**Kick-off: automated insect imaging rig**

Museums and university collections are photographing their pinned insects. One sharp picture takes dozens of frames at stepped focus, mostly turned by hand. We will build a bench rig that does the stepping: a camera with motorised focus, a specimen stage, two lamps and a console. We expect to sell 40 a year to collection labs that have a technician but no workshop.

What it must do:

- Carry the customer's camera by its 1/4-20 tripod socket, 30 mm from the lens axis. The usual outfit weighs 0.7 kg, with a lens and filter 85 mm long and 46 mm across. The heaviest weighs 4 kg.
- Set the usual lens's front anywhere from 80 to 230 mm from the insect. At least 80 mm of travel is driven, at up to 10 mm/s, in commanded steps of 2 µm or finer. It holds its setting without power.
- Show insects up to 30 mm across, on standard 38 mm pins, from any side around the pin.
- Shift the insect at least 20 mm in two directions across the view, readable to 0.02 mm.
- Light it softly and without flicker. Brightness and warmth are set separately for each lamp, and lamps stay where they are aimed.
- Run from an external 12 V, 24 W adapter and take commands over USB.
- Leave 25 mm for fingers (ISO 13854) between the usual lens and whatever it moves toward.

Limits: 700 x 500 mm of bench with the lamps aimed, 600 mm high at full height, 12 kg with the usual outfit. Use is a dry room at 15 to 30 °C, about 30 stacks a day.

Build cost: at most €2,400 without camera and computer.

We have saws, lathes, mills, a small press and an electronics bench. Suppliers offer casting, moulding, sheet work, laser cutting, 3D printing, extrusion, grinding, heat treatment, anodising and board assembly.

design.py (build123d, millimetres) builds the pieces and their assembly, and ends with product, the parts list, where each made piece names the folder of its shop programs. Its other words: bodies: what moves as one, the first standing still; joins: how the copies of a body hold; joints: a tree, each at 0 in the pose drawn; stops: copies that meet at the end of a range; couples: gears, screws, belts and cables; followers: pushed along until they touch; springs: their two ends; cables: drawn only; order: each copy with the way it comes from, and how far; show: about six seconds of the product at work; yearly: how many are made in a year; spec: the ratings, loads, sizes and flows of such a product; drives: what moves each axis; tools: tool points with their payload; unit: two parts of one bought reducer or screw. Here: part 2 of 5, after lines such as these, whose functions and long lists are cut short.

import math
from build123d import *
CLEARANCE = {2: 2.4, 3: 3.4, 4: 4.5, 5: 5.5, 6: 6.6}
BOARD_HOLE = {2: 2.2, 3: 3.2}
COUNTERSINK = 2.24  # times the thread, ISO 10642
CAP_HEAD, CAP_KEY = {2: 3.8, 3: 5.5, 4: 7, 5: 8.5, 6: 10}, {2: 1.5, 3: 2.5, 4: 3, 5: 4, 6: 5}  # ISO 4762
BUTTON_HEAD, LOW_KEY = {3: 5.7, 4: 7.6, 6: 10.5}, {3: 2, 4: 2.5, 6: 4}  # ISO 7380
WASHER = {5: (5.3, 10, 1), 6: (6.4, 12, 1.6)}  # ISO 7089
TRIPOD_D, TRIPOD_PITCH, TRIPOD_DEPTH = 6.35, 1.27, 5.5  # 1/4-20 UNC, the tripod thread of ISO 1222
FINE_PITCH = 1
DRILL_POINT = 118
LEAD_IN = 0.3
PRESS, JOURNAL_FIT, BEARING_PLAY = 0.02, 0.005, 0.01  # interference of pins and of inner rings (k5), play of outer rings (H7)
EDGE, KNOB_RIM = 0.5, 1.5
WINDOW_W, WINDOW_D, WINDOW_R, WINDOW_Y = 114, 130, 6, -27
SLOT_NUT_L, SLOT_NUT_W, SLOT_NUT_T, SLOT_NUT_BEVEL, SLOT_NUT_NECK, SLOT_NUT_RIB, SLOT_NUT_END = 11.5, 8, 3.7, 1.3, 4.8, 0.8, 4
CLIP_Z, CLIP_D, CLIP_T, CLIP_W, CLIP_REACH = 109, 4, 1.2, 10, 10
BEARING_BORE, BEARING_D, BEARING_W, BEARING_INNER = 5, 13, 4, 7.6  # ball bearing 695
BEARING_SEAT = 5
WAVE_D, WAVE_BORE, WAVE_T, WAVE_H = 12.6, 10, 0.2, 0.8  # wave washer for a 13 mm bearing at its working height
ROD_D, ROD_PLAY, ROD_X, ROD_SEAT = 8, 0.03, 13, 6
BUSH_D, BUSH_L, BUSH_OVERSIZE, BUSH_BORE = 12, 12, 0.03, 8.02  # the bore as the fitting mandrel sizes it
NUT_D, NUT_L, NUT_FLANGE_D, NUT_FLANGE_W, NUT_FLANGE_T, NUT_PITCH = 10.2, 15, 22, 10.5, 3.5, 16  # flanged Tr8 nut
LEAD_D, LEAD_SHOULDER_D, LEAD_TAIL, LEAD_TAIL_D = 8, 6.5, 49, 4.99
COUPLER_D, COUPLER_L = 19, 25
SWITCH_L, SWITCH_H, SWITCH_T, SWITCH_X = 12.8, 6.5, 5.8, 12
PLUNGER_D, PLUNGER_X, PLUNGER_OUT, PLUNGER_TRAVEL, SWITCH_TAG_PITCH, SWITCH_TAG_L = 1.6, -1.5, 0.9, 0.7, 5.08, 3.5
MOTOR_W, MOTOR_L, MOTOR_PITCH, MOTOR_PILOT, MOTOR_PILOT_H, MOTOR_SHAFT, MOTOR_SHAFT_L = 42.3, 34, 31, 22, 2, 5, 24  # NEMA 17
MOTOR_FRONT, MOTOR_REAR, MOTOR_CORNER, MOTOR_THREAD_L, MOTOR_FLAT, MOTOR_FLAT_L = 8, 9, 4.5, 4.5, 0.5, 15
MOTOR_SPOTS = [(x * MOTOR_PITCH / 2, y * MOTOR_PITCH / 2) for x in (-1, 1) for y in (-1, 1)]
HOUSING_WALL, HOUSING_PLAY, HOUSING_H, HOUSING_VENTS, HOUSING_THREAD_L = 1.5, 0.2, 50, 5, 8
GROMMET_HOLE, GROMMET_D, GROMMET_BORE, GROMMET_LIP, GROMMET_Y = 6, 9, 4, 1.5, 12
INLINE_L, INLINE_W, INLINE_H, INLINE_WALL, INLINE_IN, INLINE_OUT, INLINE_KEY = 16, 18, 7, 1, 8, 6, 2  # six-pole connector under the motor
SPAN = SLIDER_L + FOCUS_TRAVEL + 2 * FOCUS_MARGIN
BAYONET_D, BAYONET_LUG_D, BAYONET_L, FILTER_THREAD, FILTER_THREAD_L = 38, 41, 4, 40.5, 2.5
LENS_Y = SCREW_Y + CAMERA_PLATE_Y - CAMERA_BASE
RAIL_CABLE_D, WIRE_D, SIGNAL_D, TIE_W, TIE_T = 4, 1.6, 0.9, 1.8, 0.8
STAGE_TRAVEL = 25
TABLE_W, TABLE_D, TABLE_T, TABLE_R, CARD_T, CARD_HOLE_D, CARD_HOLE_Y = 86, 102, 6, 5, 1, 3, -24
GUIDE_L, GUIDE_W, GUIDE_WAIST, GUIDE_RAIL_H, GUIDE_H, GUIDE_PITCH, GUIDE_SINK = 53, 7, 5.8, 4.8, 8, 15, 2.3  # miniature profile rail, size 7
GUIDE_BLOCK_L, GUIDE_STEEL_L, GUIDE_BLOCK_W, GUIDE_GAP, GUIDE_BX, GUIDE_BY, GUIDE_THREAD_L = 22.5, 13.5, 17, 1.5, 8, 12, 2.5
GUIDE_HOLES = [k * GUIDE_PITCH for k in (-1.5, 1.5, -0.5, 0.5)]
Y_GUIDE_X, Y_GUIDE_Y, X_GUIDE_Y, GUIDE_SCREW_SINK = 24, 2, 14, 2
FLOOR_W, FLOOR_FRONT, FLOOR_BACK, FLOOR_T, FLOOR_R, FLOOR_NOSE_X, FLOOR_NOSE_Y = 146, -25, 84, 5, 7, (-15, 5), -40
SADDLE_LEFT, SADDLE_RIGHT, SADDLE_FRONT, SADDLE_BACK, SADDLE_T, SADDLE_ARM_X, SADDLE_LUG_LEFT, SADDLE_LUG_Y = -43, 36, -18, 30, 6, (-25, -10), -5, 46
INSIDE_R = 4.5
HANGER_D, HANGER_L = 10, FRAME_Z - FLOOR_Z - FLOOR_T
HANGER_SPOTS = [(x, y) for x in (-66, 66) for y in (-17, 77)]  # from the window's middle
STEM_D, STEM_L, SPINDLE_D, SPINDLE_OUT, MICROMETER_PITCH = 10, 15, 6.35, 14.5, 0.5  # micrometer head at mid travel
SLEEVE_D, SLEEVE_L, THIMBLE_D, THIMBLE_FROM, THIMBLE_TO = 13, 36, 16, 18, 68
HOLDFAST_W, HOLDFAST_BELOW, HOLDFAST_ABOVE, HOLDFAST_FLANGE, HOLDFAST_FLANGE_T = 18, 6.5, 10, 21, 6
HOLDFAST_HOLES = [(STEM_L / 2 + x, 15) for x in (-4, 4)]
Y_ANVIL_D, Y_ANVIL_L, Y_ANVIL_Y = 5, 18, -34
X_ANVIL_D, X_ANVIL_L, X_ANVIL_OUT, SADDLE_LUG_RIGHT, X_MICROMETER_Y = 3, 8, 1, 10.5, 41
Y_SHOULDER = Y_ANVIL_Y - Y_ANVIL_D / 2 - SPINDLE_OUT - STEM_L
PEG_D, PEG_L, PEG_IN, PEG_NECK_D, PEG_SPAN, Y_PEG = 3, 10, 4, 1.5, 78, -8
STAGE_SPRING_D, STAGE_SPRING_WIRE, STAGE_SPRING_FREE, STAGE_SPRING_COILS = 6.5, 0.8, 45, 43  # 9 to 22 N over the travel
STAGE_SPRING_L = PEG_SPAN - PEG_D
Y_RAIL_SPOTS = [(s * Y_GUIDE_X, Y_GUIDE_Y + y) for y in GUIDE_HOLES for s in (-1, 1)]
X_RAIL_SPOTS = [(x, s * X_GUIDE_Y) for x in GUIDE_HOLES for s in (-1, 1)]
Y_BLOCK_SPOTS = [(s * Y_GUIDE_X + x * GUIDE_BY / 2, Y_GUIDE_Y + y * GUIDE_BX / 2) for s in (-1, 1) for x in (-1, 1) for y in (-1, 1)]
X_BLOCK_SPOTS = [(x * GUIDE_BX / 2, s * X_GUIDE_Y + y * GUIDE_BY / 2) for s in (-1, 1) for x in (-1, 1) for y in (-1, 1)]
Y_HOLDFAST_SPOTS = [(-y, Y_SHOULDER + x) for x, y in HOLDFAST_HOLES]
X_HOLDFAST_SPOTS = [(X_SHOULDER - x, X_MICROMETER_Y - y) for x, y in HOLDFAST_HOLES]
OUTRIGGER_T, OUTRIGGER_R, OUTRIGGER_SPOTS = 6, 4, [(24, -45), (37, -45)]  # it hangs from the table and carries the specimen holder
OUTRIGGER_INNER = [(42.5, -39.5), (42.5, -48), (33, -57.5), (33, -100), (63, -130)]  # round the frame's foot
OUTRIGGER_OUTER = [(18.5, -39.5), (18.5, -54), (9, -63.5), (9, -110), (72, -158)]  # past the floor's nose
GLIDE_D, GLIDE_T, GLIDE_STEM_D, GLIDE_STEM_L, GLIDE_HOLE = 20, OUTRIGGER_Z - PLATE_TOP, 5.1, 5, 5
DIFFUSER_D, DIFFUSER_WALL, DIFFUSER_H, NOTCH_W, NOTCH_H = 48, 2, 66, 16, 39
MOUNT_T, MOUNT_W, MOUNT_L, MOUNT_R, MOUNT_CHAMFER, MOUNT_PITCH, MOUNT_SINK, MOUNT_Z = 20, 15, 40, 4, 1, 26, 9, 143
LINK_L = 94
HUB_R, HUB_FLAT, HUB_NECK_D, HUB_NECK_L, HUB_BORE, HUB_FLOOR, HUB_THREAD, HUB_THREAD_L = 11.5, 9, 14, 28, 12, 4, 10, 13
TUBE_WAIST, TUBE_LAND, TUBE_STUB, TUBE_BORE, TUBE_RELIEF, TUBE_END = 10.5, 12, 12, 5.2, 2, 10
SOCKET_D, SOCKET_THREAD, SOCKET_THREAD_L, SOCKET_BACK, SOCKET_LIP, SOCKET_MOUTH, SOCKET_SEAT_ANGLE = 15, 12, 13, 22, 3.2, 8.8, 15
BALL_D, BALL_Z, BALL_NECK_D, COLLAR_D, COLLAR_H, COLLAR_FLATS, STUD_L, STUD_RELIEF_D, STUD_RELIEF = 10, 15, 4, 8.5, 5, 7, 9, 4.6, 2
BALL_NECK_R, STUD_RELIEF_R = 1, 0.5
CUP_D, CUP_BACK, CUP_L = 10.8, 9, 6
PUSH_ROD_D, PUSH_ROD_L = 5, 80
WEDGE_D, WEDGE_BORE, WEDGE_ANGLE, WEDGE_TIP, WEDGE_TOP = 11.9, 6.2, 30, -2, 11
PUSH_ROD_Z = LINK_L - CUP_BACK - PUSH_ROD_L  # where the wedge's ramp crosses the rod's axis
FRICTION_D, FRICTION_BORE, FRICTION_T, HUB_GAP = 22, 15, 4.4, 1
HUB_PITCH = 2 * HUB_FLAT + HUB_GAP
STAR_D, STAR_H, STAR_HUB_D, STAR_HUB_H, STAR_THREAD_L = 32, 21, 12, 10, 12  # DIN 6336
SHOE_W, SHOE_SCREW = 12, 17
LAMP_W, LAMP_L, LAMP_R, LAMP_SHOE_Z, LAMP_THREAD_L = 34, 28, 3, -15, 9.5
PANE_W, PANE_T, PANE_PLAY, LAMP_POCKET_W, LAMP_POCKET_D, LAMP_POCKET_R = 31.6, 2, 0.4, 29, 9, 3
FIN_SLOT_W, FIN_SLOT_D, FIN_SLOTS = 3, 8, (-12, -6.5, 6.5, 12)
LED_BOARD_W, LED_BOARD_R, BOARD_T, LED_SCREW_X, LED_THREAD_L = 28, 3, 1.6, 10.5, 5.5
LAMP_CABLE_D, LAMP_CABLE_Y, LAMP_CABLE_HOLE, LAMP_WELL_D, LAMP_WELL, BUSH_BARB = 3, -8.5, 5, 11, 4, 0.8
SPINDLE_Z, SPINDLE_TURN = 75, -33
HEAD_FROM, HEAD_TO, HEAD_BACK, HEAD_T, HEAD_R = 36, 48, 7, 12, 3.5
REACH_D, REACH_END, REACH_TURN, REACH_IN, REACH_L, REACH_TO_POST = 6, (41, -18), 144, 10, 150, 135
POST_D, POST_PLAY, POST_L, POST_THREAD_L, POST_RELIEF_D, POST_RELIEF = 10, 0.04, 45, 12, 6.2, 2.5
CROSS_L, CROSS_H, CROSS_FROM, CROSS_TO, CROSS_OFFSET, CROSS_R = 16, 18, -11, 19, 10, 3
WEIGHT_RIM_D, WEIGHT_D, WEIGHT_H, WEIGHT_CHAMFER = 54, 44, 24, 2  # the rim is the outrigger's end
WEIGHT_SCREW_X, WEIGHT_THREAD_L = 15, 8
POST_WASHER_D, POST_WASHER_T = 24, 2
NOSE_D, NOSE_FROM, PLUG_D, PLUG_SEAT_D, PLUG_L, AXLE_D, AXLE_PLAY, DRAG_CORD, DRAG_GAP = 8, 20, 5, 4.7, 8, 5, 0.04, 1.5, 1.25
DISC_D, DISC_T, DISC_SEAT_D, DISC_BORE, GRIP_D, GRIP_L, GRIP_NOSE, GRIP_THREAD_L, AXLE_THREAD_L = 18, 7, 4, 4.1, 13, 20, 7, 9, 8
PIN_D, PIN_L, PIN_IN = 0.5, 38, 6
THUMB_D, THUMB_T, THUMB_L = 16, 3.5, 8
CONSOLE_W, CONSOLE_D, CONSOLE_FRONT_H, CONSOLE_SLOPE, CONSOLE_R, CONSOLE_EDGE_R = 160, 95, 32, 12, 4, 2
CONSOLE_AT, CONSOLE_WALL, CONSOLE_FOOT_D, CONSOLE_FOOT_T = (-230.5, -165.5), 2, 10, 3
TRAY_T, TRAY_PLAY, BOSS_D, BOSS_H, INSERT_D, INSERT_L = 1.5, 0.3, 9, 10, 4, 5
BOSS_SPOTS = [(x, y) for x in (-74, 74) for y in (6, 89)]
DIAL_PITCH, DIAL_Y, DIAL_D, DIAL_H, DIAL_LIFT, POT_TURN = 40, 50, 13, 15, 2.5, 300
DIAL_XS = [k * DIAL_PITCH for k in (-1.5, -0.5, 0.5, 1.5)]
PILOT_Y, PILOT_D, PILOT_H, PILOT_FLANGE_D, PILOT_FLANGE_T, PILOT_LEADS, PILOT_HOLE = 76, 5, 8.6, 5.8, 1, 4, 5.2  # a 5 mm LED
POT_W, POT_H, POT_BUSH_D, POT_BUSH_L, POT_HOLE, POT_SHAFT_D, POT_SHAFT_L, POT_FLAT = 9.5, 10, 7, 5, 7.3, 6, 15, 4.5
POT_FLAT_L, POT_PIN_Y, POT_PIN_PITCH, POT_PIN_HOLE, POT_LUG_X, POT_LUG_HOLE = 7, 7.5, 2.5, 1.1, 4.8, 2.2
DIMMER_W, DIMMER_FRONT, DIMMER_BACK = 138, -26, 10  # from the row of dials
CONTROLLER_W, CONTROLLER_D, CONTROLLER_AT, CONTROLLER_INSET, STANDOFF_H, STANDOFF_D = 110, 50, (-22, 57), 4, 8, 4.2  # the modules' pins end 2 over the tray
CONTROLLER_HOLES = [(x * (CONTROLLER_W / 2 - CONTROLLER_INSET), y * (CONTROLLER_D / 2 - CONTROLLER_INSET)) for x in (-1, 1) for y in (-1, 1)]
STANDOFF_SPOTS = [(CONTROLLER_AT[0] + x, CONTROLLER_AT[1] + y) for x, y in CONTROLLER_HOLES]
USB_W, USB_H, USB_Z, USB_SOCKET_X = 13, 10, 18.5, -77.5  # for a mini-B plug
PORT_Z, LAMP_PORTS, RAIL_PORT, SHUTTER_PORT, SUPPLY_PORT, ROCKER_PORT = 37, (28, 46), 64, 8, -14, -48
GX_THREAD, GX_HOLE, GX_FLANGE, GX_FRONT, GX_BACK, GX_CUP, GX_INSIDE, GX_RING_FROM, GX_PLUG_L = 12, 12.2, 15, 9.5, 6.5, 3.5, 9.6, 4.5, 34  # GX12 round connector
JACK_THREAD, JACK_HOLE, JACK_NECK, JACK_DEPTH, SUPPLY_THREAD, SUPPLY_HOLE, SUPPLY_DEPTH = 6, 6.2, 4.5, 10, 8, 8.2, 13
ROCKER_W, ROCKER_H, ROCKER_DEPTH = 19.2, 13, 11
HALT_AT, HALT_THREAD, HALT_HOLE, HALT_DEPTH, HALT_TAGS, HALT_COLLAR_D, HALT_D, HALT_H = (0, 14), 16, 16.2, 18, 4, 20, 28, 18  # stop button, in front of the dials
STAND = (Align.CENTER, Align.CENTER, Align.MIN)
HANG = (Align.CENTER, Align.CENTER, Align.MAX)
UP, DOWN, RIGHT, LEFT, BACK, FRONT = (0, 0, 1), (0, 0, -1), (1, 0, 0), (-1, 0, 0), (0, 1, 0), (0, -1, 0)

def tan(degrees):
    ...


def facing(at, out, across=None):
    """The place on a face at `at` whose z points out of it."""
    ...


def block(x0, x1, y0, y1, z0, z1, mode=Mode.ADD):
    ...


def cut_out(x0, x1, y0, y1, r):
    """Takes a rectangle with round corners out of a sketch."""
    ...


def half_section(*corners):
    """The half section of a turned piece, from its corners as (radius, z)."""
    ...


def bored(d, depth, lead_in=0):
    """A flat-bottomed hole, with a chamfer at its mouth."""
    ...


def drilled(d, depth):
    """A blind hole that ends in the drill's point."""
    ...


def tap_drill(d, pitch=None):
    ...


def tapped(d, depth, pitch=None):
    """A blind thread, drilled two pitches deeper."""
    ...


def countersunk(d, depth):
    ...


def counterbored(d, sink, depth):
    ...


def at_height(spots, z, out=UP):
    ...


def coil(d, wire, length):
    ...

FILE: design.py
# XY stage; x and y run from the window's middle

def make_stage_floor():
    with BuildPart() as floor:
        with BuildSketch():
            with Locations((0, (FLOOR_NOSE_Y + FLOOR_BACK) / 2)):
                RectangleRounded(FLOOR_W, FLOOR_BACK - FLOOR_NOSE_Y, FLOOR_R)
            for x, side in zip(FLOOR_NOSE_X, (-FLOOR_W, FLOOR_W)):
                cut_out(x, side, FLOOR_FRONT, 2 * FLOOR_NOSE_Y, INSIDE_R)
        extrude(amount=FLOOR_T)
        with Locations(*at_height(HANGER_SPOTS, 0, DOWN)):
            countersunk(4, FLOOR_T)
        with Locations(*at_height(Y_RAIL_SPOTS, FLOOR_T)):
            bored(2, FLOOR_T)
        with Locations((0, Y_PEG + PEG_SPAN, FLOOR_T)):
            bored(PEG_D - PRESS, FLOOR_T, LEAD_IN)
        with Locations((0, Y_ANVIL_Y, FLOOR_T)):
            bored(Y_ANVIL_D - PRESS, FLOOR_T, LEAD_IN)
    return floor.part


def make_stage_saddle():
    """The arm in front carries the y micrometer, and the lug behind holds the x micrometer's anvil."""
    with BuildPart() as saddle:
        with BuildSketch():
            with Locations((SADDLE_LEFT, Y_SHOULDER)):
                Rectangle(SADDLE_RIGHT - SADDLE_LEFT, SADDLE_LUG_Y - Y_SHOULDER, align=(Align.MIN, Align.MIN))
            for arm, lug, side in zip(SADDLE_ARM_X, (SADDLE_LUG_LEFT, SADDLE_LUG_RIGHT), (2 * SADDLE_LEFT, 2 * SADDLE_RIGHT)):
                cut_out(arm, side, SADDLE_FRONT, 2 * Y_SHOULDER, INSIDE_R)
                cut_out(lug, side, SADDLE_BACK, 2 * SADDLE_LUG_Y, INSIDE_R)
        extrude(amount=SADDLE_T)
        with Locations(*at_height(Y_BLOCK_SPOTS, SADDLE_T)):
            counterbored(2, GUIDE_SCREW_SINK, SADDLE_T)
        with Locations(*at_height(X_RAIL_SPOTS, SADDLE_T)):
            bored(2, SADDLE_T)
        with Locations(*at_height(Y_HOLDFAST_SPOTS, 0, DOWN)):
            countersunk(3, SADDLE_T)
        with Locations(facing((0, Y_PEG, 0), DOWN), facing((-PEG_SPAN / 2, 0, SADDLE_T), UP)):
            bored(PEG_D - PRESS, SADDLE_T, LEAD_IN)
        with Locations(facing((SADDLE_LUG_RIGHT, X_MICROMETER_Y, SADDLE_T / 2), RIGHT)):
            drilled(X_ANVIL_D - 0.2, X_ANVIL_L)
            bored(X_ANVIL_D - PRESS, X_ANVIL_L - X_ANVIL_OUT, LEAD_IN)
    return saddle.part


def make_stage_table():
    with BuildPart() as table:
        with BuildSketch():
            RectangleRounded(TABLE_W, TABLE_D, TABLE_R)
        extrude(amount=TABLE_T)
        with Locations(*at_height(X_BLOCK_SPOTS, TABLE_T)):
            counterbored(2, GUIDE_SCREW_SINK, TABLE_T)
        with Locations(*at_height(X_HOLDFAST_SPOTS, TABLE_T)):
            countersunk(3, TABLE_T)
        with Locations(*at_height(OUTRIGGER_SPOTS, TABLE_T)):
            countersunk(4, TABLE_T)
        with Locations(facing((PEG_SPAN / 2, 0, 0), DOWN)):
            bored(PEG_D - PRESS, TABLE_T, LEAD_IN)
    return table.part


def make_stage_hanger():
    with BuildPart() as hanger:
        Cylinder(HANGER_D / 2, HANGER_L, align=STAND)
        chamfer(hanger.edges().filter_by(GeomType.CIRCLE), EDGE)
        Hole(2)
    return hanger.part


def make_micrometer_bracket():
    """The micrometer's shoulder lies at x = 0 and its spindle points along x."""
    with BuildPart() as bracket:
        block(0, STEM_L, -HOLDFAST_W / 2, HOLDFAST_W / 2, -HOLDFAST_BELOW, HOLDFAST_ABOVE)
        block(0, STEM_L, 0, HOLDFAST_FLANGE, HOLDFAST_ABOVE - HOLDFAST_FLANGE_T, HOLDFAST_ABOVE)
        with Locations(facing((0, 0, 0), LEFT)):
            bored(STEM_D, STEM_L, LEAD_IN)
        with Locations(facing((STEM_L / 2, -HOLDFAST_W / 2, 0), FRONT)):
            bored(3, HOLDFAST_W / 2)
        with Locations(*at_height(HOLDFAST_HOLES, HOLDFAST_ABOVE)):
            bored(3, HOLDFAST_FLANGE_T)
    return bracket.part


def make_stage_spring():
    return coil(STAGE_SPRING_D, STAGE_SPRING_WIRE, STAGE_SPRING_L)


def make_background_card():
    with BuildPart() as card:
        with BuildSketch():
            RectangleRounded(TABLE_W, TABLE_D, TABLE_R)
            with Locations((0, CARD_HOLE_Y)):
                Circle(CARD_HOLE_D / 2, mode=Mode.SUBTRACT)
        extrude(amount=CARD_T)
    return card.part


def make_diffuser_tube():
    with BuildPart() as tube:
        Cylinder(DIFFUSER_D / 2, DIFFUSER_H, align=STAND)
        Hole(DIFFUSER_D / 2 - DIFFUSER_WALL)
        with BuildSketch(Plane.YZ):  # lets the holder's spindle in
            SlotOverall(2 * NOTCH_H, NOTCH_W, rotation=90)
        extrude(amount=DIFFUSER_D, mode=Mode.SUBTRACT)
    return tube.part


# Lamp arms

def make_arm_mount():
    with BuildPart() as mount:
        with BuildSketch():
            RectangleRounded(MOUNT_L, MOUNT_W, MOUNT_R)
        extrude(amount=MOUNT_T)
        chamfer(mount.edges().group_by(Axis.Z)[-1], MOUNT_CHAMFER)
        with Locations((0, 0, MOUNT_T)):
            tapped(TRIPOD_D, STUD_L + 2, TRIPOD_PITCH)
            with GridLocations(MOUNT_PITCH, 1, 2, 1):
                counterbored(5, MOUNT_SINK, MOUNT_T)
    return mount.part


BALL_NECK_Z = BALL_Z - math.sqrt(BALL_D ** 2 - BALL_NECK_D ** 2) / 2


def make_ball_stud():
    with BuildPart() as stud:
        revolve(half_section((0, -STUD_L), (TRIPOD_D / 2 - 0.8, -STUD_L), (TRIPOD_D / 2, 0.8 - STUD_L), (TRIPOD_D / 2, -STUD_RELIEF), (STUD_RELIEF_D / 2, -STUD_RELIEF), (STUD_RELIEF_D / 2, 0), (COLLAR_D / 2, 0),
                             (COLLAR_D / 2, COLLAR_H), (BALL_NECK_D / 2, COLLAR_H), (BALL_NECK_D / 2, BALL_Z), (0, BALL_Z)), Axis.Z)
        with Locations((0, 0, BALL_Z)):
            Sphere(BALL_D / 2)
        for z, r in ((0, STUD_RELIEF_R), (COLLAR_H, BALL_NECK_R)):  # roots at the collar
            fillet(stud.edges().filter_by(GeomType.CIRCLE).filter_by_position(Axis.Z, z - 0.1, z + 0.1).sort_by(SortBy.RADIUS)[0], r)
        for s in (-1, 1):  # spanner flats
            block(s * COLLAR_FLATS / 2, s * COLLAR_D, -COLLAR_D, COLLAR_D, 0, COLLAR_H, Mode.SUBTRACT)
    return stud.part


SOCKET_BORE = tap_drill(SOCKET_THREAD, FINE_PITCH)
SEAT_TO = math.sqrt(BALL_D ** 2 - SOCKET_MOUTH ** 2) / 2
SEAT_R, SEAT_Z = [BALL_D / 2 * part(math.radians(SOCKET_SEAT_ANGLE)) for part in (math.cos, math.sin)]  # where the cone runs into the seat
SEAT_FROM = SEAT_Z - (SOCKET_BORE / 2 - SEAT_R) / tan(SOCKET_SEAT_ANGLE)


def make_ball_socket():
    """Its origin is the ball's centre, and its seat has the ball's own radius."""
    with BuildPart() as socket:
        with BuildSketch(Plane.XZ):
            with BuildLine():
                Polyline((SEAT_R, SEAT_Z), (SOCKET_BORE / 2, SEAT_FROM), (SOCKET_BORE / 2, -SOCKET_BACK), (SOCKET_D / 2 - EDGE, -SOCKET_BACK), (SOCKET_D / 2, EDGE - SOCKET_BACK), (SOCKET_D / 2, SOCKET_LIP - 1.5),
                         (SOCKET_D / 2 - 1.5, SOCKET_LIP), (SOCKET_MOUTH / 2, SOCKET_LIP), (SOCKET_MOUTH / 2, SEAT_TO))
                RadiusArc((SOCKET_MOUTH / 2, SEAT_TO), (SEAT_R, SEAT_Z), BALL_D / 2)
            make_face()
        revolve(axis=Axis.Z)
        with Locations(facing((0, 0, -SOCKET_BACK), DOWN)):
            bored(SOCKET_THREAD, SOCKET_THREAD_L)
    return socket.part


CUP_FLOOR = CUP_BACK - BALL_D / 2 / math.sin(math.radians(DRILL_POINT / 2))


def make_ball_cup():
    with BuildPart() as cup:
        revolve(half_section((0, 0), (CUP_D / 2 - LEAD_IN, 0), (CUP_D / 2, LEAD_IN), (CUP_D / 2, CUP_L), ((CUP_L - CUP_FLOOR) * tan(DRILL_POINT / 2), CUP_L), (0, CUP_FLOOR)), Axis.Z)
    return cup.part


def make_push_rod():
    """Its slanted end lies flat on the wedge's ramp."""
    with BuildPart() as rod:
        with Locations((0, 0, PUSH_ROD_L)):
            Cylinder(PUSH_ROD_D / 2, PUSH_ROD_L + PUSH_ROD_D, align=HANG)
        chamfer(rod.edges().group_by(Axis.Z)[-1], LEAD_IN)
        split(bisect_by=Plane((0, 0, 0), z_dir=(-tan(WEDGE_ANGLE), 0, 1)), keep=Keep.TOP)
    return rod.part


TUBE_FROM, TUBE_TO = HUB_NECK_L - TUBE_STUB, LINK_L - TUBE_END
TUBE_THREAD_Z = LINK_L - SOCKET_BACK
TUBE_RELIEF_D = HUB_THREAD - 1.5


def make_arm_tube():
    with BuildPart() as tube:
        revolve(half_section((TUBE_BORE / 2, TUBE_FROM), (HUB_THREAD / 2 - 0.7, TUBE_FROM), (HUB_THREAD / 2, TUBE_FROM + 0.7), (HUB_THREAD / 2, HUB_NECK_L - TUBE_RELIEF), (TUBE_RELIEF_D / 2, HUB_NECK_L - TUBE_RELIEF), (TUBE_RELIEF_D / 2, HUB_NECK_L),
                             (HUB_NECK_D / 2, HUB_NECK_L), (HUB_NECK_D / 2, HUB_NECK_L + TUBE_LAND), (TUBE_WAIST / 2, TUBE_THREAD_Z - 4), (TUBE_WAIST / 2, TUBE_THREAD_Z - 2), (SOCKET_THREAD / 2, TUBE_THREAD_Z),
                             (SOCKET_THREAD / 2, TUBE_TO - 0.7), (SOCKET_THREAD / 2 - 0.7, TUBE_TO), (TUBE_BORE / 2, TUBE_TO)), Axis.Z)
    return tube.part


def make_elbow_hub():
    with BuildPart() as hub:
        Sphere(HUB_R)
        Cylinder(HUB_NECK_D / 2, HUB_NECK_L, align=STAND)
        for s in (-1, 1):
            block(s * HUB_FLAT, s * 2 * HUB_R, -HUB_R, HUB_R, -HUB_R, HUB_R, Mode.SUBTRACT)
        with Locations((0, 0, HUB_NECK_L)):
            tapped(HUB_THREAD, HUB_THREAD_L, FINE_PITCH)
            bored(TUBE_BORE, HUB_NECK_L)
        with Locations(facing((HUB_FLAT, 0, 0), RIGHT)):
            bored(WEDGE_BORE, 2 * HUB_FLAT)
            bored(HUB_BORE, HUB_FLAT + HUB_FLOOR, LEAD_IN)
    return hub.part


def make_elbow_wedge():
    """The elbow's bolt draws it into the hub, and its ramp drives the push rod out."""
    with BuildPart() as wedge:
        with Locations((0, 0, WEDGE_TIP)):
            Cylinder(WEDGE_D / 2, WEDGE_TOP - WEDGE_TIP, align=STAND)
        chamfer(wedge.edges().filter_by(GeomType.CIRCLE), LEAD_IN)
        Hole(WEDGE_BORE / 2)
        split(bisect_by=Plane((0, -PUSH_ROD_Z, 0), z_dir=(0, 1, tan(WEDGE_ANGLE))), keep=Keep.TOP)
    return wedge.part


def make_friction_washer():
    """A ring that is cupped on both sides: the two hubs' balls wedge into it."""
    with BuildPart() as washer:
        Cylinder(FRICTION_D / 2, FRICTION_T)
        Hole(FRICTION_BORE / 2)
        with Locations((0, 0, -HUB_PITCH / 2), (0, 0, HUB_PITCH / 2)):
            Sphere(HUB_R, mode=Mode.SUBTRACT)
    return washer.part


def make_lamp_shoe():
    """The ball stud seats on x = 0, and the lamp lies under it."""
    with BuildPart() as shoe:
        with BuildSketch():
            Rectangle(SHOE_SCREW, SHOE_W, align=(Align.MIN, Align.CENTER))
            with Locations((SHOE_SCREW, 0)):
                Circle(SHOE_W / 2)
        extrude(amount=SHOE_W / 2, both=True)
        with Locations(facing((0, 0, 0), LEFT)):
            tapped(TRIPOD_D, STUD_L + 1, TRIPOD_PITCH)
        with Locations((SHOE_SCREW, 0, SHOE_W / 2)):
            countersunk(4, SHOE_W)
    return shoe.part


def make_lamp_housing():
    with BuildPart() as housing:
        with BuildSketch():
            RectangleRounded(LAMP_W, LAMP_W, LAMP_R)
        extrude(amount=-LAMP_L)
        for width, depth in ((PANE_W + PANE_PLAY, PANE_T), (LAMP_POCKET_W, LAMP_POCKET_D)):
            with BuildSketch():
                RectangleRounded(width, width, LAMP_POCKET_R)
            extrude(amount=-depth, mode=Mode.SUBTRACT)
        for x in FIN_SLOTS:
            block(x - FIN_SLOT_W / 2, x + FIN_SLOT_W / 2, -LAMP_W, LAMP_W, -LAMP_L, FIN_SLOT_D - LAMP_L, Mode.SUBTRACT)
        with Locations((0, LAMP_CABLE_Y, -LAMP_POCKET_D)):
            bored(LAMP_WELL_D, LAMP_WELL)
            bored(LAMP_CABLE_HOLE, LAMP_L)
        with Locations(*at_height([(-LED_SCREW_X, 0), (LED_SCREW_X, 0)], -LAMP_POCKET_D)):
            tapped(2, LED_THREAD_L)
        with Locations(facing((0, LAMP_W / 2, LAMP_SHOE_Z), BACK)):
            tapped(4, LAMP_THREAD_L)
    return housing.part


def make_lamp_window():
    with BuildPart() as pane:
        with BuildSketch():
            RectangleRounded(PANE_W, PANE_W, LAMP_POCKET_R)
        extrude(amount=PANE_T)
    return pane.part


def make_led_board():
    with BuildPart() as board:
        with BuildSketch():
            RectangleRounded(LED_BOARD_W, LED_BOARD_W, LED_BOARD_R)
            with GridLocations(2 * LED_SCREW_X, 1, 2, 1):
                Circle(BOARD_HOLE[2] / 2, mode=Mode.SUBTRACT)
        extrude(amount=BOARD_T)
    return board.part


# Specimen holder

def make_holder_foot():
    with BuildPart() as foot:
        Cylinder(WEIGHT_D / 2, WEIGHT_H, align=STAND)
        chamfer(foot.edges().group_by(Axis.Z)[-1], WEIGHT_CHAMFER)
        chamfer(foot.edges().group_by(Axis.Z)[0], EDGE)
        with Locations((0, 0, WEIGHT_H)):
            tapped(8, POST_THREAD_L)
        with Locations(*at_height([(-WEIGHT_SCREW_X, 0), (WEIGHT_SCREW_X, 0)], 0, DOWN)):
            tapped(4, WEIGHT_THREAD_L)
    return foot.part


def make_holder_post():
    r = (POST_D - POST_PLAY) / 2
    with BuildPart() as post:
        revolve(half_section((0, -POST_THREAD_L), (3.2, -POST_THREAD_L), (4, 0.8 - POST_THREAD_L), (4, -POST_RELIEF), (POST_RELIEF_D / 2, -POST_RELIEF), (POST_RELIEF_D / 2, 0), (r, 0), (r, POST_L - 1), (r - 1, POST_L), (0, POST_L)), Axis.Z)
    return post.part


def make_cross_clamp():
    with BuildPart() as clamp:
        with BuildSketch():
            with Locations((0, (CROSS_FROM + CROSS_TO) / 2)):
                RectangleRounded(CROSS_L, CROSS_TO - CROSS_FROM, CROSS_R)
        extrude(amount=CROSS_H / 2, both=True)
        with Locations((0, 0, CROSS_H / 2)):
            bored(POST_D, CROSS_H, LEAD_IN)
        with Locations(facing((CROSS_L / 2, CROSS_OFFSET, 0), RIGHT)):
            bored(REACH_D + 0.1, CROSS_L, LEAD_IN)
        with Locations(facing((0, CROSS_FROM, 0), FRONT)):
            bored(4, -CROSS_FROM)
        with Locations(facing((0, CROSS_TO, 0), BACK)):
            bored(4, CROSS_TO - CROSS_OFFSET)
    return clamp.part


def make_holder_arm():
    with BuildPart() as arm:
        Cylinder(REACH_D / 2, REACH_L, align=STAND)
        chamfer(arm.edges().filter_by(GeomType.CIRCLE), EDGE)
    return arm.part


REACH = Location((*REACH_END, 0), (0, 0, REACH_TURN))  # the arm's end in the head, x along the arm


def on_reach(x, y):
    at = (REACH * Pos(x, y)).position
    return at.X, at.Y


POST_AT = tuple((Pos(0, LENS_Y - WINDOW_Y) * Rot(0, 0, SPINDLE_TURN) * REACH * Pos(-REACH_TO_POST, -CROSS_OFFSET)).position)[:2]  # from the window's middle
WEIGHT_SPOTS = [(POST_AT[0] + x, POST_AT[1]) for x in (-WEIGHT_SCREW_X, WEIGHT_SCREW_X)]


def make_outrigger():
    """Reaches out from under the frame, so that the stage moves the specimen; x and y run from the window's middle."""
    with BuildPart() as outrigger:
        with BuildSketch() as outline:
            Polygon(*OUTRIGGER_OUTER, *reversed(OUTRIGGER_INNER), align=None)
            with Locations(POST_AT):
                Circle(WEIGHT_RIM_D / 2)
            fillet(outline.vertices().sort_by(Axis.X)[:-1], OUTRIGGER_R)
        extrude(amount=OUTRIGGER_T)
        with Locations(*at_height([*OUTRIGGER_SPOTS, *WEIGHT_SPOTS], 0, DOWN)):
            countersunk(4, OUTRIGGER_T)
        with Locations(*at_height([POST_AT], 0, DOWN)):
            bored(GLIDE_HOLE, OUTRIGGER_T)
    return outrigger.part


def make_holder_head():
    (x0, y0), (x1, y1), rise = on_reach(-REACH_IN, -HEAD_T / 2), on_reach(-REACH_IN, HEAD_T / 2), tan(REACH_TURN)
    knee = (HEAD_TO, y0 + (HEAD_TO - x0) * rise)
    with BuildPart() as head:
        with BuildSketch() as outline:
            with BuildLine():
                Polyline((HEAD_FROM, HEAD_BACK), (HEAD_FROM, y1 + (HEAD_FROM - x1) * rise), (x1, y1), (x0, y0), knee, (HEAD_TO, HEAD_BACK), close=True)
            make_face()
            fillet(outline.vertices().sort_by_distance((*knee, 0))[0], HEAD_R)
        extrude(amount=HEAD_T / 2, both=True)
        with Locations(facing((HEAD_FROM, 0, 0), LEFT)):
            bored(AXLE_D, HEAD_TO - HEAD_FROM, 2 * LEAD_IN)
        with Locations(REACH * facing((-REACH_IN, 0, 0), LEFT)):
            drilled(REACH_D + 0.1, REACH_IN)
        with Locations((*on_reach(-REACH_IN / 2, 0), HEAD_T / 2)):
            bored(3, HEAD_T / 2)
    return head.part


DISC_FROM = HEAD_TO + DRAG_GAP


def make_specimen_spindle():
    """Runs along z from the lens axis. The collar is clamped against its shoulder, and squeezes an O-ring on the head."""
    r, end = (AXLE_D - AXLE_PLAY) / 2, DISC_FROM + DISC_T + AXLE_THREAD_L
    with BuildPart() as spindle:
        revolve(half_section((0, NOSE_FROM), (NOSE_D / 2 - EDGE, NOSE_FROM), (NOSE_D / 2, NOSE_FROM + EDGE), (NOSE_D / 2, HEAD_FROM), (r, HEAD_FROM), (r, DISC_FROM), (DISC_SEAT_D / 2, DISC_FROM), (DISC_SEAT_D / 2, end - EDGE), (DISC_SEAT_D / 2 - EDGE, end), (0, end)), Axis.Z)
        with Locations(facing((0, 0, NOSE_FROM), DOWN)):
            drilled(PLUG_SEAT_D, PLUG_L)
    return spindle.part


def make_spindle_collar():
    with BuildPart() as collar:
        Cylinder(DISC_D / 2, DISC_T, align=STAND)
        chamfer(collar.edges().filter_by(GeomType.CIRCLE), 1)
        Hole(DISC_BORE / 2)
    return collar.part


def make_spindle_knob():
    with BuildPart() as knob:
        revolve(half_section((0, 0), (GRIP_D / 2 - EDGE, 0), (GRIP_D / 2, EDGE), (GRIP_D / 2, GRIP_L - GRIP_NOSE), (GRIP_D / 2 - 3, GRIP_L), (0, GRIP_L)), Axis.Z)
        with Locations(facing((0, 0, 0), DOWN)):
            tapped(4, GRIP_THREAD_L)
    return knob.part


# Console

PANEL = Location((0, 0, CONSOLE_FRONT_H), (CONSOLE_SLOPE, 0, 0))
TRAY_TOP = CONSOLE_FOOT_T + TRAY_T


def make_console_hood():
    w = CONSOLE_WALL
    with BuildPart() as room:
        with BuildSketch():
            with Locations((0, CONSOLE_D / 2)):
                RectangleRounded(CONSOLE_W - 2 * w, CONSOLE_D - 2 * w, CONSOLE_R - w)
        extrude(amount=CONSOLE_D)
        split(bisect_by=Plane(PANEL).offset(-w), keep=Keep.BOTTOM)
    with BuildPart() as hood:
        with BuildSketch(Plane.XY.offset(CONSOLE_FOOT_T)):
            with Locations((0, CONSOLE_D / 2)):
                RectangleRounded(CONSOLE_W, CONSOLE_D, CONSOLE_R)
        extrude(amount=CONSOLE_D)
        split(bisect_by=Plane(PANEL), keep=Keep.BOTTOM)
        fillet(hood.faces().filter_by(Plane(PANEL))[0].edges(), CONSOLE_EDGE_R)
        add(room.part, mode=Mode.SUBTRACT)
        with Locations(*at_height(BOSS_SPOTS, TRAY_TOP, DOWN)):
            Box(BOSS_D, BOSS_D, BOSS_H, align=HANG)
            bored(INSERT_D, INSERT_L + 2)
        with Locations(*[PANEL * Pos(x, DIAL_Y) for x in DIAL_XS]):
            bored(POT_HOLE, w)
        with Locations(PANEL * Pos(0, PILOT_Y)):
            bored(PILOT_HOLE, w)
        with Locations(PANEL * Pos(*HALT_AT)):
            bored(HALT_HOLE, w)
        for x, d in ((LAMP_PORTS[0], GX_HOLE), (LAMP_PORTS[1], GX_HOLE), (RAIL_PORT, GX_HOLE), (SHUTTER_PORT, JACK_HOLE), (SUPPLY_PORT, SUPPLY_HOLE)):
            with Locations(facing((x, CONSOLE_D, PORT_Z), BACK)):
                bored(d, w)
        with Locations(facing((ROCKER_PORT, CONSOLE_D, PORT_Z), BACK)):
            Box(ROCKER_W, ROCKER_H, w, align=HANG, mode=Mode.SUBTRACT)
        with Locations(facing((-CONSOLE_W / 2, CONTROLLER_AT[1], USB_Z), LEFT)):
            Box(USB_W, USB_H, w, align=HANG, mode=Mode.SUBTRACT)
    return hood.part


TRAY_W, TRAY_D = [size - 2 * (CONSOLE_WALL + TRAY_PLAY) for size in (CONSOLE_W, CONSOLE_D)]


def make_console_tray():
    with BuildPart() as tray:
        with BuildSketch():
            with Locations((0, CONSOLE_D / 2)):
                RectangleRounded(TRAY_W, TRAY_D, CONSOLE_R - CONSOLE_WALL)
            with Locations(*BOSS_SPOTS):
                Circle(CLEARANCE[3] / 2, mode=Mode.SUBTRACT)
            with Locations(*STANDOFF_SPOTS):
                Circle(STANDOFF_D / 2, mode=Mode.SUBTRACT)
        extrude(amount=TRAY_T)
    return tray.part


def make_controller_board():
    with BuildPart() as board:
        with BuildSketch():
            RectangleRounded(CONTROLLER_W, CONTROLLER_D, 2)
            with Locations(*CONTROLLER_HOLES):
                Circle(BOARD_HOLE[3] / 2, mode=Mode.SUBTRACT)
        extrude(amount=BOARD_T)
    return board.part


def make_dimmer_board():
    with BuildPart() as board:
        with BuildSketch():
            with Locations((0, (DIMMER_FRONT + DIMMER_BACK) / 2)):
                RectangleRounded(DIMMER_W, DIMMER_BACK - DIMMER_FRONT, 2)
            for x in DIAL_XS:
                with Locations((x, -POT_PIN_Y)), GridLocations(POT_PIN_PITCH, 1, 3, 1):
                    Circle(POT_PIN_HOLE / 2, mode=Mode.SUBTRACT)
                with Locations((x, 0)), GridLocations(2 * POT_LUG_X, 1, 2, 1):
                    Circle(POT_LUG_HOLE / 2, mode=Mode.SUBTRACT)
        extrude(amount=BOARD_T)
    return board.part


# Standard parts

def hex_socket(flats, top, depth):
    with BuildSketch(Plane.XY.offset(top), mode=Mode.PRIVATE) as key:
        RegularPolygon(flats / 2, 6, major_radius=False)
    extrude(key.sketch, amount=depth, dir=DOWN, mode=Mode.SUBTRACT)


def shank(d, length):
    tip = 0.12 * d
    return [(0, -length), (d / 2 - tip, -length), (d / 2, tip - length)]


def make_cap_screw(d, length):
    r = CAP_HEAD[d] / 2
    with BuildPart() as screw:
        revolve(half_section(*shank(d, length), (d / 2, 0), (r, 0), (r, 0.9 * d), (r - 0.1 * d, d), (0, d)), Axis.Z)
        hex_socket(CAP_KEY[d], d, 0.55 * d)
    return screw.part


def make_button_screw(d, length):
    r, high = BUTTON_HEAD[d] / 2, 0.55 * d
    with BuildPart() as screw:
        with BuildSketch(Plane.XZ):
            with BuildLine():
                Polyline((0.38 * d, high), (0, high), *shank(d, length), (d / 2, 0), (r, 0), (r, 0.15 * high))
                RadiusArc((r, 0.15 * high), (0.38 * d, high), -1.1 * d)
            make_face()
        revolve(axis=Axis.Z)
        hex_socket(LOW_KEY[d], high, 0.35 * d)
    return screw.part


def make_countersunk_screw(d, length):
    r = COUNTERSINK * d / 2
    with BuildPart() as screw:
        revolve(half_section(*shank(d, length), (d / 2, d / 2 - r), (r, 0), (0, 0)), Axis.Z)
        hex_socket(LOW_KEY[d], 0, 0.4 * d)
    return screw.part


def make_set_screw(d, length):
    with BuildPart() as screw:
        revolve(half_section(*shank(d, length), (d / 2, 0), (0, 0)), Axis.Z)
        hex_socket(d / 2, 0, 0.4 * d)
    return screw.part


def make_stud(d, length):
    with BuildPart() as stud:
        revolve(half_section(*shank(d, length), (d / 2, 0), (0, 0)), Axis.Z)
    return stud.part


def ring(bore, d, low, high):
    with BuildPart() as part:
        revolve(half_section((bore / 2, low), (d / 2, low), (d / 2, high), (bore / 2, high)), Axis.Z)
    return part.part


def hex_nut(bore, flats, high):
    with BuildPart() as nut:
        with BuildSketch():
            RegularPolygon(flats / 2, 6, major_radius=False)
            Circle(bore / 2, mode=Mode.SUBTRACT)
        extrude(amount=high)
    return nut.part


def make_dowel(d, length):
    with BuildPart() as pin:
        Cylinder(d / 2, length, align=STAND)
        chamfer(pin.edges().filter_by(GeomType.CIRCLE), 0.1 * d)
    return pin.part


def make_pad(d, thick):
    with BuildPart() as pad:
        Cone(0.42 * d, d / 2, thick, align=HANG)
    return pad.part


def make_o_ring(bore, cord):
    with BuildPart() as o_ring:
        Torus((bore + cord) / 2, cord / 2)
    return o_ring.part

def make_led(d):
    with BuildPart() as led:
        Cylinder(d / 2, PILOT_H, align=STAND)
        fillet(led.edges().group_by(Axis.Z)[-1], 0.45 * d)
        Cylinder(PILOT_FLANGE_D / 2, PILOT_FLANGE_T, align=STAND)
        with GridLocations(2.54, 1, 2, 1):
            Box(0.5, 0.5, PILOT_LEADS, align=HANG)
    return led.part


STANDARD_SHAPES = {
    "ISO4762": make_cap_screw, "ISO7380": make_button_screw, "ISO10642": make_countersunk_screw, "ISO4026": make_set_screw, "ROD": make_stud, "ISO2338": make_dowel, "FOOT": make_pad,
    "ISO7089": lambda d: ring(*WASHER[d][:2], 0, WASHER[d][2]),
    "ORING": make_o_ring, "LED": make_led,
    "ISO4035": lambda d, pitch: hex_nut(d, 13, 4),
    "INSERT": lambda d, length: ring(d, INSERT_D, -length, 0),
    "STANDOFF": lambda d, length: ring(d, STANDOFF_D, 0, length),
}


def make_standard(designation):
    kind, size = designation.split()
    return STANDARD_SHAPES[kind](*[float(n) for n in size.lstrip("M").split("x")])


# Bought units

def make_slot_nut(d):
    """Its shoulders bear on the groove's lips at z = 0."""
    w, low = SLOT_NUT_W / 2, SLOT_NUT_W / 2 - SLOT_NUT_BEVEL
    with BuildPart() as nut:
        with BuildSketch(Plane.YZ.offset(-SLOT_NUT_END)):
            with BuildLine():
                Polyline((0, -SLOT_NUT_T), (low, -SLOT_NUT_T), (w, SLOT_NUT_BEVEL - SLOT_NUT_T), (w, 0), (SLOT_NUT_NECK / 2, 0), (SLOT_NUT_NECK / 2, SLOT_NUT_RIB), (0, SLOT_NUT_RIB), close=True)
            make_face()
            mirror(about=Plane.YZ)
        extrude(amount=SLOT_NUT_L)
        Hole(d / 2)
    return nut.part


def make_cable_clip():
    """The cable runs along y, over the origin."""
    r = CLIP_D / 2 + CLIP_T
    with BuildPart() as clip:
        with BuildSketch(Plane.XZ):
            Rectangle(CLIP_REACH + CLIP_W / 2, 2 * CLIP_T, align=(Align.MIN, Align.MIN))
            with Locations((0, r)):
                Circle(r)
                Circle(CLIP_D / 2, mode=Mode.SUBTRACT)
        extrude(amount=CLIP_W / 2, both=True)
        fillet(clip.edges().filter_by(Axis.Z).group_by(Axis.X)[-1], 0.4 * CLIP_W)
        with Locations((CLIP_REACH, 0, 0)):
            Hole(CLEARANCE[4] / 2)
    return clip.part


def make_focus_motor():
    with BuildPart() as motor:
        Box(MOTOR_W, MOTOR_W, MOTOR_L, align=HANG)
        chamfer(motor.edges().filter_by(Axis.Z), MOTOR_CORNER)
        with BuildSketch(Plane.XY.offset(-MOTOR_FRONT)) as stack:  # the laminations lie back between the end caps
            Rectangle(2 * MOTOR_W, 2 * MOTOR_W)
            Circle(0.59 * MOTOR_W, mode=Mode.SUBTRACT)
        extrude(stack.sketch, amount=MOTOR_L - MOTOR_FRONT - MOTOR_REAR, dir=DOWN, mode=Mode.SUBTRACT)
        Cylinder(MOTOR_PILOT / 2, MOTOR_PILOT_H, align=STAND)
        with Locations((0, 0, MOTOR_PILOT_H)):
            bored(MOTOR_SHAFT + 0.2, MOTOR_PILOT_H + MOTOR_FRONT)
        with Locations(*MOTOR_SPOTS):
            bored(3, MOTOR_THREAD_L)
    return motor.part


def make_focus_motor_shaft():
    with BuildPart() as shaft:
        with Locations((0, 0, MOTOR_SHAFT_L)):
            Cylinder(MOTOR_SHAFT / 2, MOTOR_SHAFT_L + MOTOR_FRONT - 0.2, align=HANG)
        chamfer(shaft.edges().group_by(Axis.Z)[-1], LEAD_IN)
        block(-MOTOR_SHAFT, MOTOR_SHAFT, MOTOR_SHAFT / 2 - MOTOR_FLAT, MOTOR_SHAFT, MOTOR_SHAFT_L - MOTOR_FLAT_L, MOTOR_SHAFT_L, Mode.SUBTRACT)
    return shaft.part


def make_coupler():
    with BuildPart() as coupler:
        Cylinder(COUPLER_D / 2, COUPLER_L, align=STAND)
        chamfer(coupler.edges().filter_by(GeomType.CIRCLE), EDGE)
        Hole(MOTOR_SHAFT / 2)
        for k in range(4):  # the beams
            with Locations(Location((0, 0, COUPLER_L / 2 + 1.6 * (k - 1.5)), (0, 0, 180 * k))):
                block(-COUPLER_D / 4, COUPLER_D, -COUPLER_D, COUPLER_D, -0.25, 0.25, Mode.SUBTRACT)
        for z in (4, COUPLER_L - 4):  # the heads of the two clamping screws
            with Locations(facing((COUPLER_D / 4 + 0.5, -COUPLER_D / 2, z), FRONT)):
                bored(CAP_HEAD[3] - 0.5, 4.5)
    return coupler.part


def make_lead_screw():
    """Its lower shoulder stands on the thrust bearing at z = 0; that bearing slides over the tail to its journal."""
    r, s, j, t, top = LEAD_D / 2, LEAD_SHOULDER_D / 2, (BEARING_BORE + JOURNAL_FIT) / 2, LEAD_TAIL_D / 2, SPAN + 2 * (BEARING_SEAT - BEARING_W) - WAVE_H
    with BuildPart() as screw:
        revolve(half_section(*shank(LEAD_TAIL_D, LEAD_TAIL), (t, -BEARING_W - 1), (j, -BEARING_W), (j, 0), (s, 0), (s, 1), (r, 2), (r, top - 2), (s, top - 1), (s, top), (j, top), (j, top + BEARING_W + 1),
                             (j - EDGE, top + BEARING_W + 1.5), (0, top + BEARING_W + 1.5)), Axis.Z)
    return screw.part


def make_lead_nut():
    """Its flange seats at z = 0."""
    with BuildPart() as nut:
        with BuildSketch():
            Circle(NUT_FLANGE_D / 2)
            Rectangle(NUT_FLANGE_W, NUT_FLANGE_D, mode=Mode.INTERSECT)
            with GridLocations(1, NUT_PITCH, 1, 2):
                Circle(CLEARANCE[3] / 2, mode=Mode.SUBTRACT)
        extrude(amount=-NUT_FLANGE_T)
        Cylinder(NUT_D / 2, NUT_L - NUT_FLANGE_T, align=STAND)
        Hole(LEAD_D / 2 + 0.05)
    return nut.part


def make_bearing_outer_ring():
    with BuildPart() as outer:
        add(ring(BEARING_INNER + 0.1, BEARING_D, 0, BEARING_W))
        chamfer(outer.edges().filter_by(GeomType.CIRCLE).group_by(SortBy.RADIUS)[-1], 0.2)
    return outer.part


def make_bearing_inner_ring():
    return ring(BEARING_BORE, BEARING_INNER, 0, BEARING_W)


def make_wave_washer():
    def wave(d):
        rise = (WAVE_H - WAVE_T) / 2
        return Edge.make_spline([(d / 2 * math.cos(a), d / 2 * math.sin(a), rise + rise * math.cos(3 * a)) for a in map(math.radians, range(0, 360, 10))], periodic=True)

    with BuildPart() as washer:
        extrude(Face.make_surface_from_curves(wave(WAVE_BORE), wave(WAVE_D)), amount=WAVE_T, dir=UP)
    return washer.part


ROD_L = SPAN + 2 * ROD_SEAT - 0.4


def make_guide_rod():
    with BuildPart() as rod:
        Cylinder((ROD_D - ROD_PLAY) / 2, ROD_L, align=STAND)
        chamfer(rod.edges().filter_by(GeomType.CIRCLE), EDGE)
    return rod.part


def make_guide_bush():
    with BuildPart() as bush:
        add(ring(BUSH_BORE, BUSH_D + BUSH_OVERSIZE, -BUSH_L, 0))
        chamfer(bush.edges().filter_by(GeomType.CIRCLE), 0.4)
    return bush.part


def make_limit_switch():
    """Its top lies at z = 0, and its terminals point down."""
    with BuildPart() as switch:
        Box(SWITCH_L, SWITCH_T, SWITCH_H, align=HANG)
        chamfer(switch.edges().filter_by(Axis.Y), 0.4)
        with Locations((PLUNGER_X, 0, 0)):
            bored(PLUNGER_D + 0.1, 2.2)
        with Locations((0, 0, -SWITCH_H)), GridLocations(SWITCH_TAG_PITCH, 1, 3, 1):
            Box(0.5, 1.2, SWITCH_TAG_L, align=HANG)
    return switch.part


def make_switch_plunger():
    with BuildPart() as plunger:
        with Locations((PLUNGER_X, 0, PLUNGER_OUT)):
            Cylinder(PLUNGER_D / 2, PLUNGER_OUT + 1.2, align=HANG)
        fillet(plunger.edges().group_by(Axis.Z)[-1], 0.3)
    return plunger.part


def make_motor_lead_plug():
    """It points along x, and a groove keys it."""
    w, h = INLINE_W / 2 - INLINE_WALL, INLINE_H / 2 - INLINE_WALL
    with BuildPart() as plug:
        block(-INLINE_OUT, INLINE_IN, -w, w, -h, h)
        block(0, INLINE_IN, -INLINE_KEY / 2, INLINE_KEY / 2, h - INLINE_WALL, h, Mode.SUBTRACT)
    return plug.part


def make_motor_lead_socket():
    plug = make_motor_lead_plug()
    with BuildPart() as socket:
        block(0, INLINE_L, -INLINE_W / 2, INLINE_W / 2, -INLINE_H / 2, INLINE_H / 2)
        add(plug, mode=Mode.SUBTRACT)
    return socket.part


def make_grommet():
    with BuildPart() as grommet:
        r, hole, bore = GROMMET_D / 2, GROMMET_HOLE / 2, GROMMET_BORE / 2
        revolve(half_section((bore, GROMMET_LIP), (r, GROMMET_LIP), (r, 0), (hole, 0), (hole, -HOUSING_WALL), (r, -HOUSING_WALL), (r, -HOUSING_WALL - GROMMET_LIP), (bore, -HOUSING_WALL - GROMMET_LIP)), Axis.Z)
        ends = grommet.edges().filter_by(GeomType.CIRCLE).group_by(Axis.Z)
        fillet(ends[0] + ends[-1], 0.5)
    return grommet.part


def guide_section(play):
    w, waist, h = GUIDE_W / 2 + play, GUIDE_WAIST / 2 + play, GUIDE_RAIL_H
    with BuildSketch(Plane.YZ) as section:
        with BuildLine():
            Polyline((0, -play), (w, -play), (w, 0.45 * h), (waist, 0.58 * h), (waist, 0.68 * h), (w, 0.8 * h), (w, h + play), (0, h + play), close=True)
        make_face()
        mirror(about=Plane.YZ)
    return section.sketch


def make_guide_rail():
    with BuildPart() as rail:
        extrude(guide_section(0), amount=GUIDE_L / 2, both=True)
        with Locations(*[(x, 0, GUIDE_RAIL_H) for x in GUIDE_HOLES]):
            counterbored(2, GUIDE_SINK, GUIDE_RAIL_H)
    return rail.part


GUIDE_TAPS = [(x * GUIDE_BX / 2, y * GUIDE_BY / 2) for x in (-1, 1) for y in (-1, 1)]


def make_guide_block():
    with BuildPart() as carriage:
        block(-GUIDE_STEEL_L / 2, GUIDE_STEEL_L / 2, -GUIDE_BLOCK_W / 2, GUIDE_BLOCK_W / 2, GUIDE_GAP, GUIDE_H)
        block(-GUIDE_BLOCK_L / 2, GUIDE_BLOCK_L / 2, 0.25 - GUIDE_BLOCK_W / 2, GUIDE_BLOCK_W / 2 - 0.25, GUIDE_GAP, GUIDE_H - 0.3)
        extrude(guide_section(0.05), amount=GUIDE_BLOCK_L, both=True, mode=Mode.SUBTRACT)
        with Locations(*at_height(GUIDE_TAPS, GUIDE_H)):
            bored(2, GUIDE_THREAD_L)
    return carriage.part


def make_micrometer_sleeve():
    """Its shoulder lies at z = 0, and the spindle points along z."""
    with BuildPart() as sleeve:
        bore = SPINDLE_D / 2 + 0.02
        revolve(half_section((bore, -SLEEVE_L), (SLEEVE_D / 2, -SLEEVE_L), (SLEEVE_D / 2, 0), (STEM_D / 2 - 0.005, 0), (STEM_D / 2 - 0.005, STEM_L - EDGE), (STEM_D / 2 - EDGE, STEM_L), (bore, STEM_L)), Axis.Z)
        with Locations(*[(0, SLEEVE_D / 2, STAGE_TRAVEL / 2 - THIMBLE_FROM - k) for k in range(STAGE_TRAVEL + 1)]):
            Box(2, 0.4, 0.2, mode=Mode.SUBTRACT)
    return sleeve.part


def make_micrometer_thimble():
    r, inner, floor = THIMBLE_D / 2, SLEEVE_D / 2 + 0.1, -SLEEVE_L - STAGE_TRAVEL / 2 - EDGE
    with BuildPart() as thimble:
        revolve(half_section((0, -THIMBLE_TO), (r - 1, -THIMBLE_TO), (r, 1 - THIMBLE_TO), (r, -THIMBLE_FROM - 6), (inner + 0.5, -THIMBLE_FROM), (inner, -THIMBLE_FROM), (inner, floor),
                             (SPINDLE_D / 2, floor), (SPINDLE_D / 2, STEM_L + SPINDLE_OUT), (0, STEM_L + SPINDLE_OUT)), Axis.Z)
        with Locations((0, 0, -THIMBLE_FROM)), PolarLocations(inner + 1.2, 50):
            Box(1.8, 0.15, 3, align=HANG, mode=Mode.SUBTRACT)
    return thimble.part


PEG_NECK_Z = GUIDE_H / 2


def make_spring_peg():
    """Stands on z = 0; the spring's hook lies in its neck."""
    r, neck, top = PEG_D / 2, PEG_NECK_D / 2, PEG_L - PEG_IN
    with BuildPart() as peg:
        revolve(half_section(*shank(PEG_D, PEG_IN), (r, PEG_NECK_Z - 0.5), (neck, PEG_NECK_Z - 0.5), (neck, PEG_NECK_Z + 0.5), (r, PEG_NECK_Z + 0.5), (r, top), (0, top)), Axis.Z)
    return peg.part


def make_star_knob():
    with BuildPart() as knob:
        with BuildSketch(Plane.XY.offset(STAR_HUB_H)) as star:
            Circle(STAR_D / 2)
            with PolarLocations(0.56 * STAR_D, 7):
                Circle(0.15 * STAR_D, mode=Mode.SUBTRACT)
            fillet(star.vertices(), 0.06 * STAR_D)
        extrude(amount=STAR_H - STAR_HUB_H)
        with Locations((0, 0, STAR_H - 0.9 * STAR_D)):
            Sphere(0.9 * STAR_D, mode=Mode.INTERSECT)
        Cylinder(STAR_HUB_D / 2, STAR_HUB_H, align=STAND)
        with Locations(facing((0, 0, 0), DOWN)):
            bored(6, STAR_THREAD_L)
    return knob.part


def make_thumb_screw():
    with BuildPart() as screw:
        revolve(half_section(*shank(4, THUMB_L), (2, 0), (THUMB_D / 2 - 0.4, 0), (THUMB_D / 2, 0.4), (THUMB_D / 2, THUMB_T - 0.4), (THUMB_D / 2 - 0.4, THUMB_T), (0, THUMB_T)), Axis.Z)
        with PolarLocations(THUMB_D / 2, 30):
            Box(0.6, 0.6, 2 * THUMB_T, rotation=(0, 0, 45), mode=Mode.SUBTRACT)
    return screw.part


def make_lamp_cable_bush():
    """Its collar lies on the lamp's back at z = 0, and its barb catches inside."""
    bore, r, length = LAMP_CABLE_D / 2, LAMP_CABLE_HOLE / 2, LAMP_L - LAMP_POCKET_D - LAMP_WELL
    with BuildPart() as bush:
        revolve(half_section((bore, length + BUSH_BARB), (r - 0.2, length + BUSH_BARB), (r + 0.5, length), (r, length), (r, 0), (r + 1, 0), (r + 1, -1.5), (r, -3), (bore, -3)), Axis.Z)
    return bush.part


def cable_tie(d):
    """Drawn tight round a cable behind its bush, it takes the pull."""
    with BuildPart() as tie:
        add(ring(d, d + 2 * TIE_T, 0, TIE_W))
        block(d / 2, d / 2 + 3, -1.5, 1.5, 0, TIE_W)
    return tie.part


def make_rail_cable_tie():
    return cable_tie(RAIL_CABLE_D)


def make_lamp_cable_tie():
    return cable_tie(LAMP_CABLE_D)


def make_post_washer():
    return ring(8.4, POST_WASHER_D, 0, POST_WASHER_T)


def make_glide():
    with BuildPart() as glide:
        Cylinder(GLIDE_D / 2, GLIDE_T, align=HANG)
        fillet(glide.edges().group_by(Axis.Z)[0], GLIDE_T / 2)
        Cylinder(GLIDE_STEM_D / 2, GLIDE_STEM_L, align=STAND)
        chamfer(glide.edges().group_by(Axis.Z)[-1], EDGE)
    return glide.part


def make_pin_block():
    return ring(PIN_D, PLUG_D, 0, PLUG_L)


def make_pinned_insect():
    """A fly on its pin, which runs along z."""
    with BuildPart() as insect:
        with Locations((0, 0, NOSE_FROM + PIN_IN)):
            Cylinder(PIN_D / 2, PIN_L, align=HANG)
        with Locations((0, 0, NOSE_FROM + PIN_IN - PIN_L)):
            Sphere(PIN_D)
        for x, r in ((-4, 1.7), (0, 2.8), (4, 2.3), (6.5, 1.9), (8.5, 1.3)):  # head, thorax and abdomen
            with Locations(Location((x, 0, 0), (0, 90, 0))):
                Sphere(r)
        for s in (-1, 1):
            with BuildSketch(Plane((0, 0, -1.5), x_dir=(0.8, 0.4 * s, -0.45), z_dir=(0.45, 0, 0.8))):
                with Locations((6, 0)):
                    Ellipse(6, 2)
            extrude(amount=0.2)
    return insect.part


BAYONET = [(0, BAYONET_L), (BAYONET_LUG_D / 2, BAYONET_L), (BAYONET_LUG_D / 2, BAYONET_L / 2), (BAYONET_D / 2, BAYONET_L / 2), (BAYONET_D / 2, 0), (0, 0)]
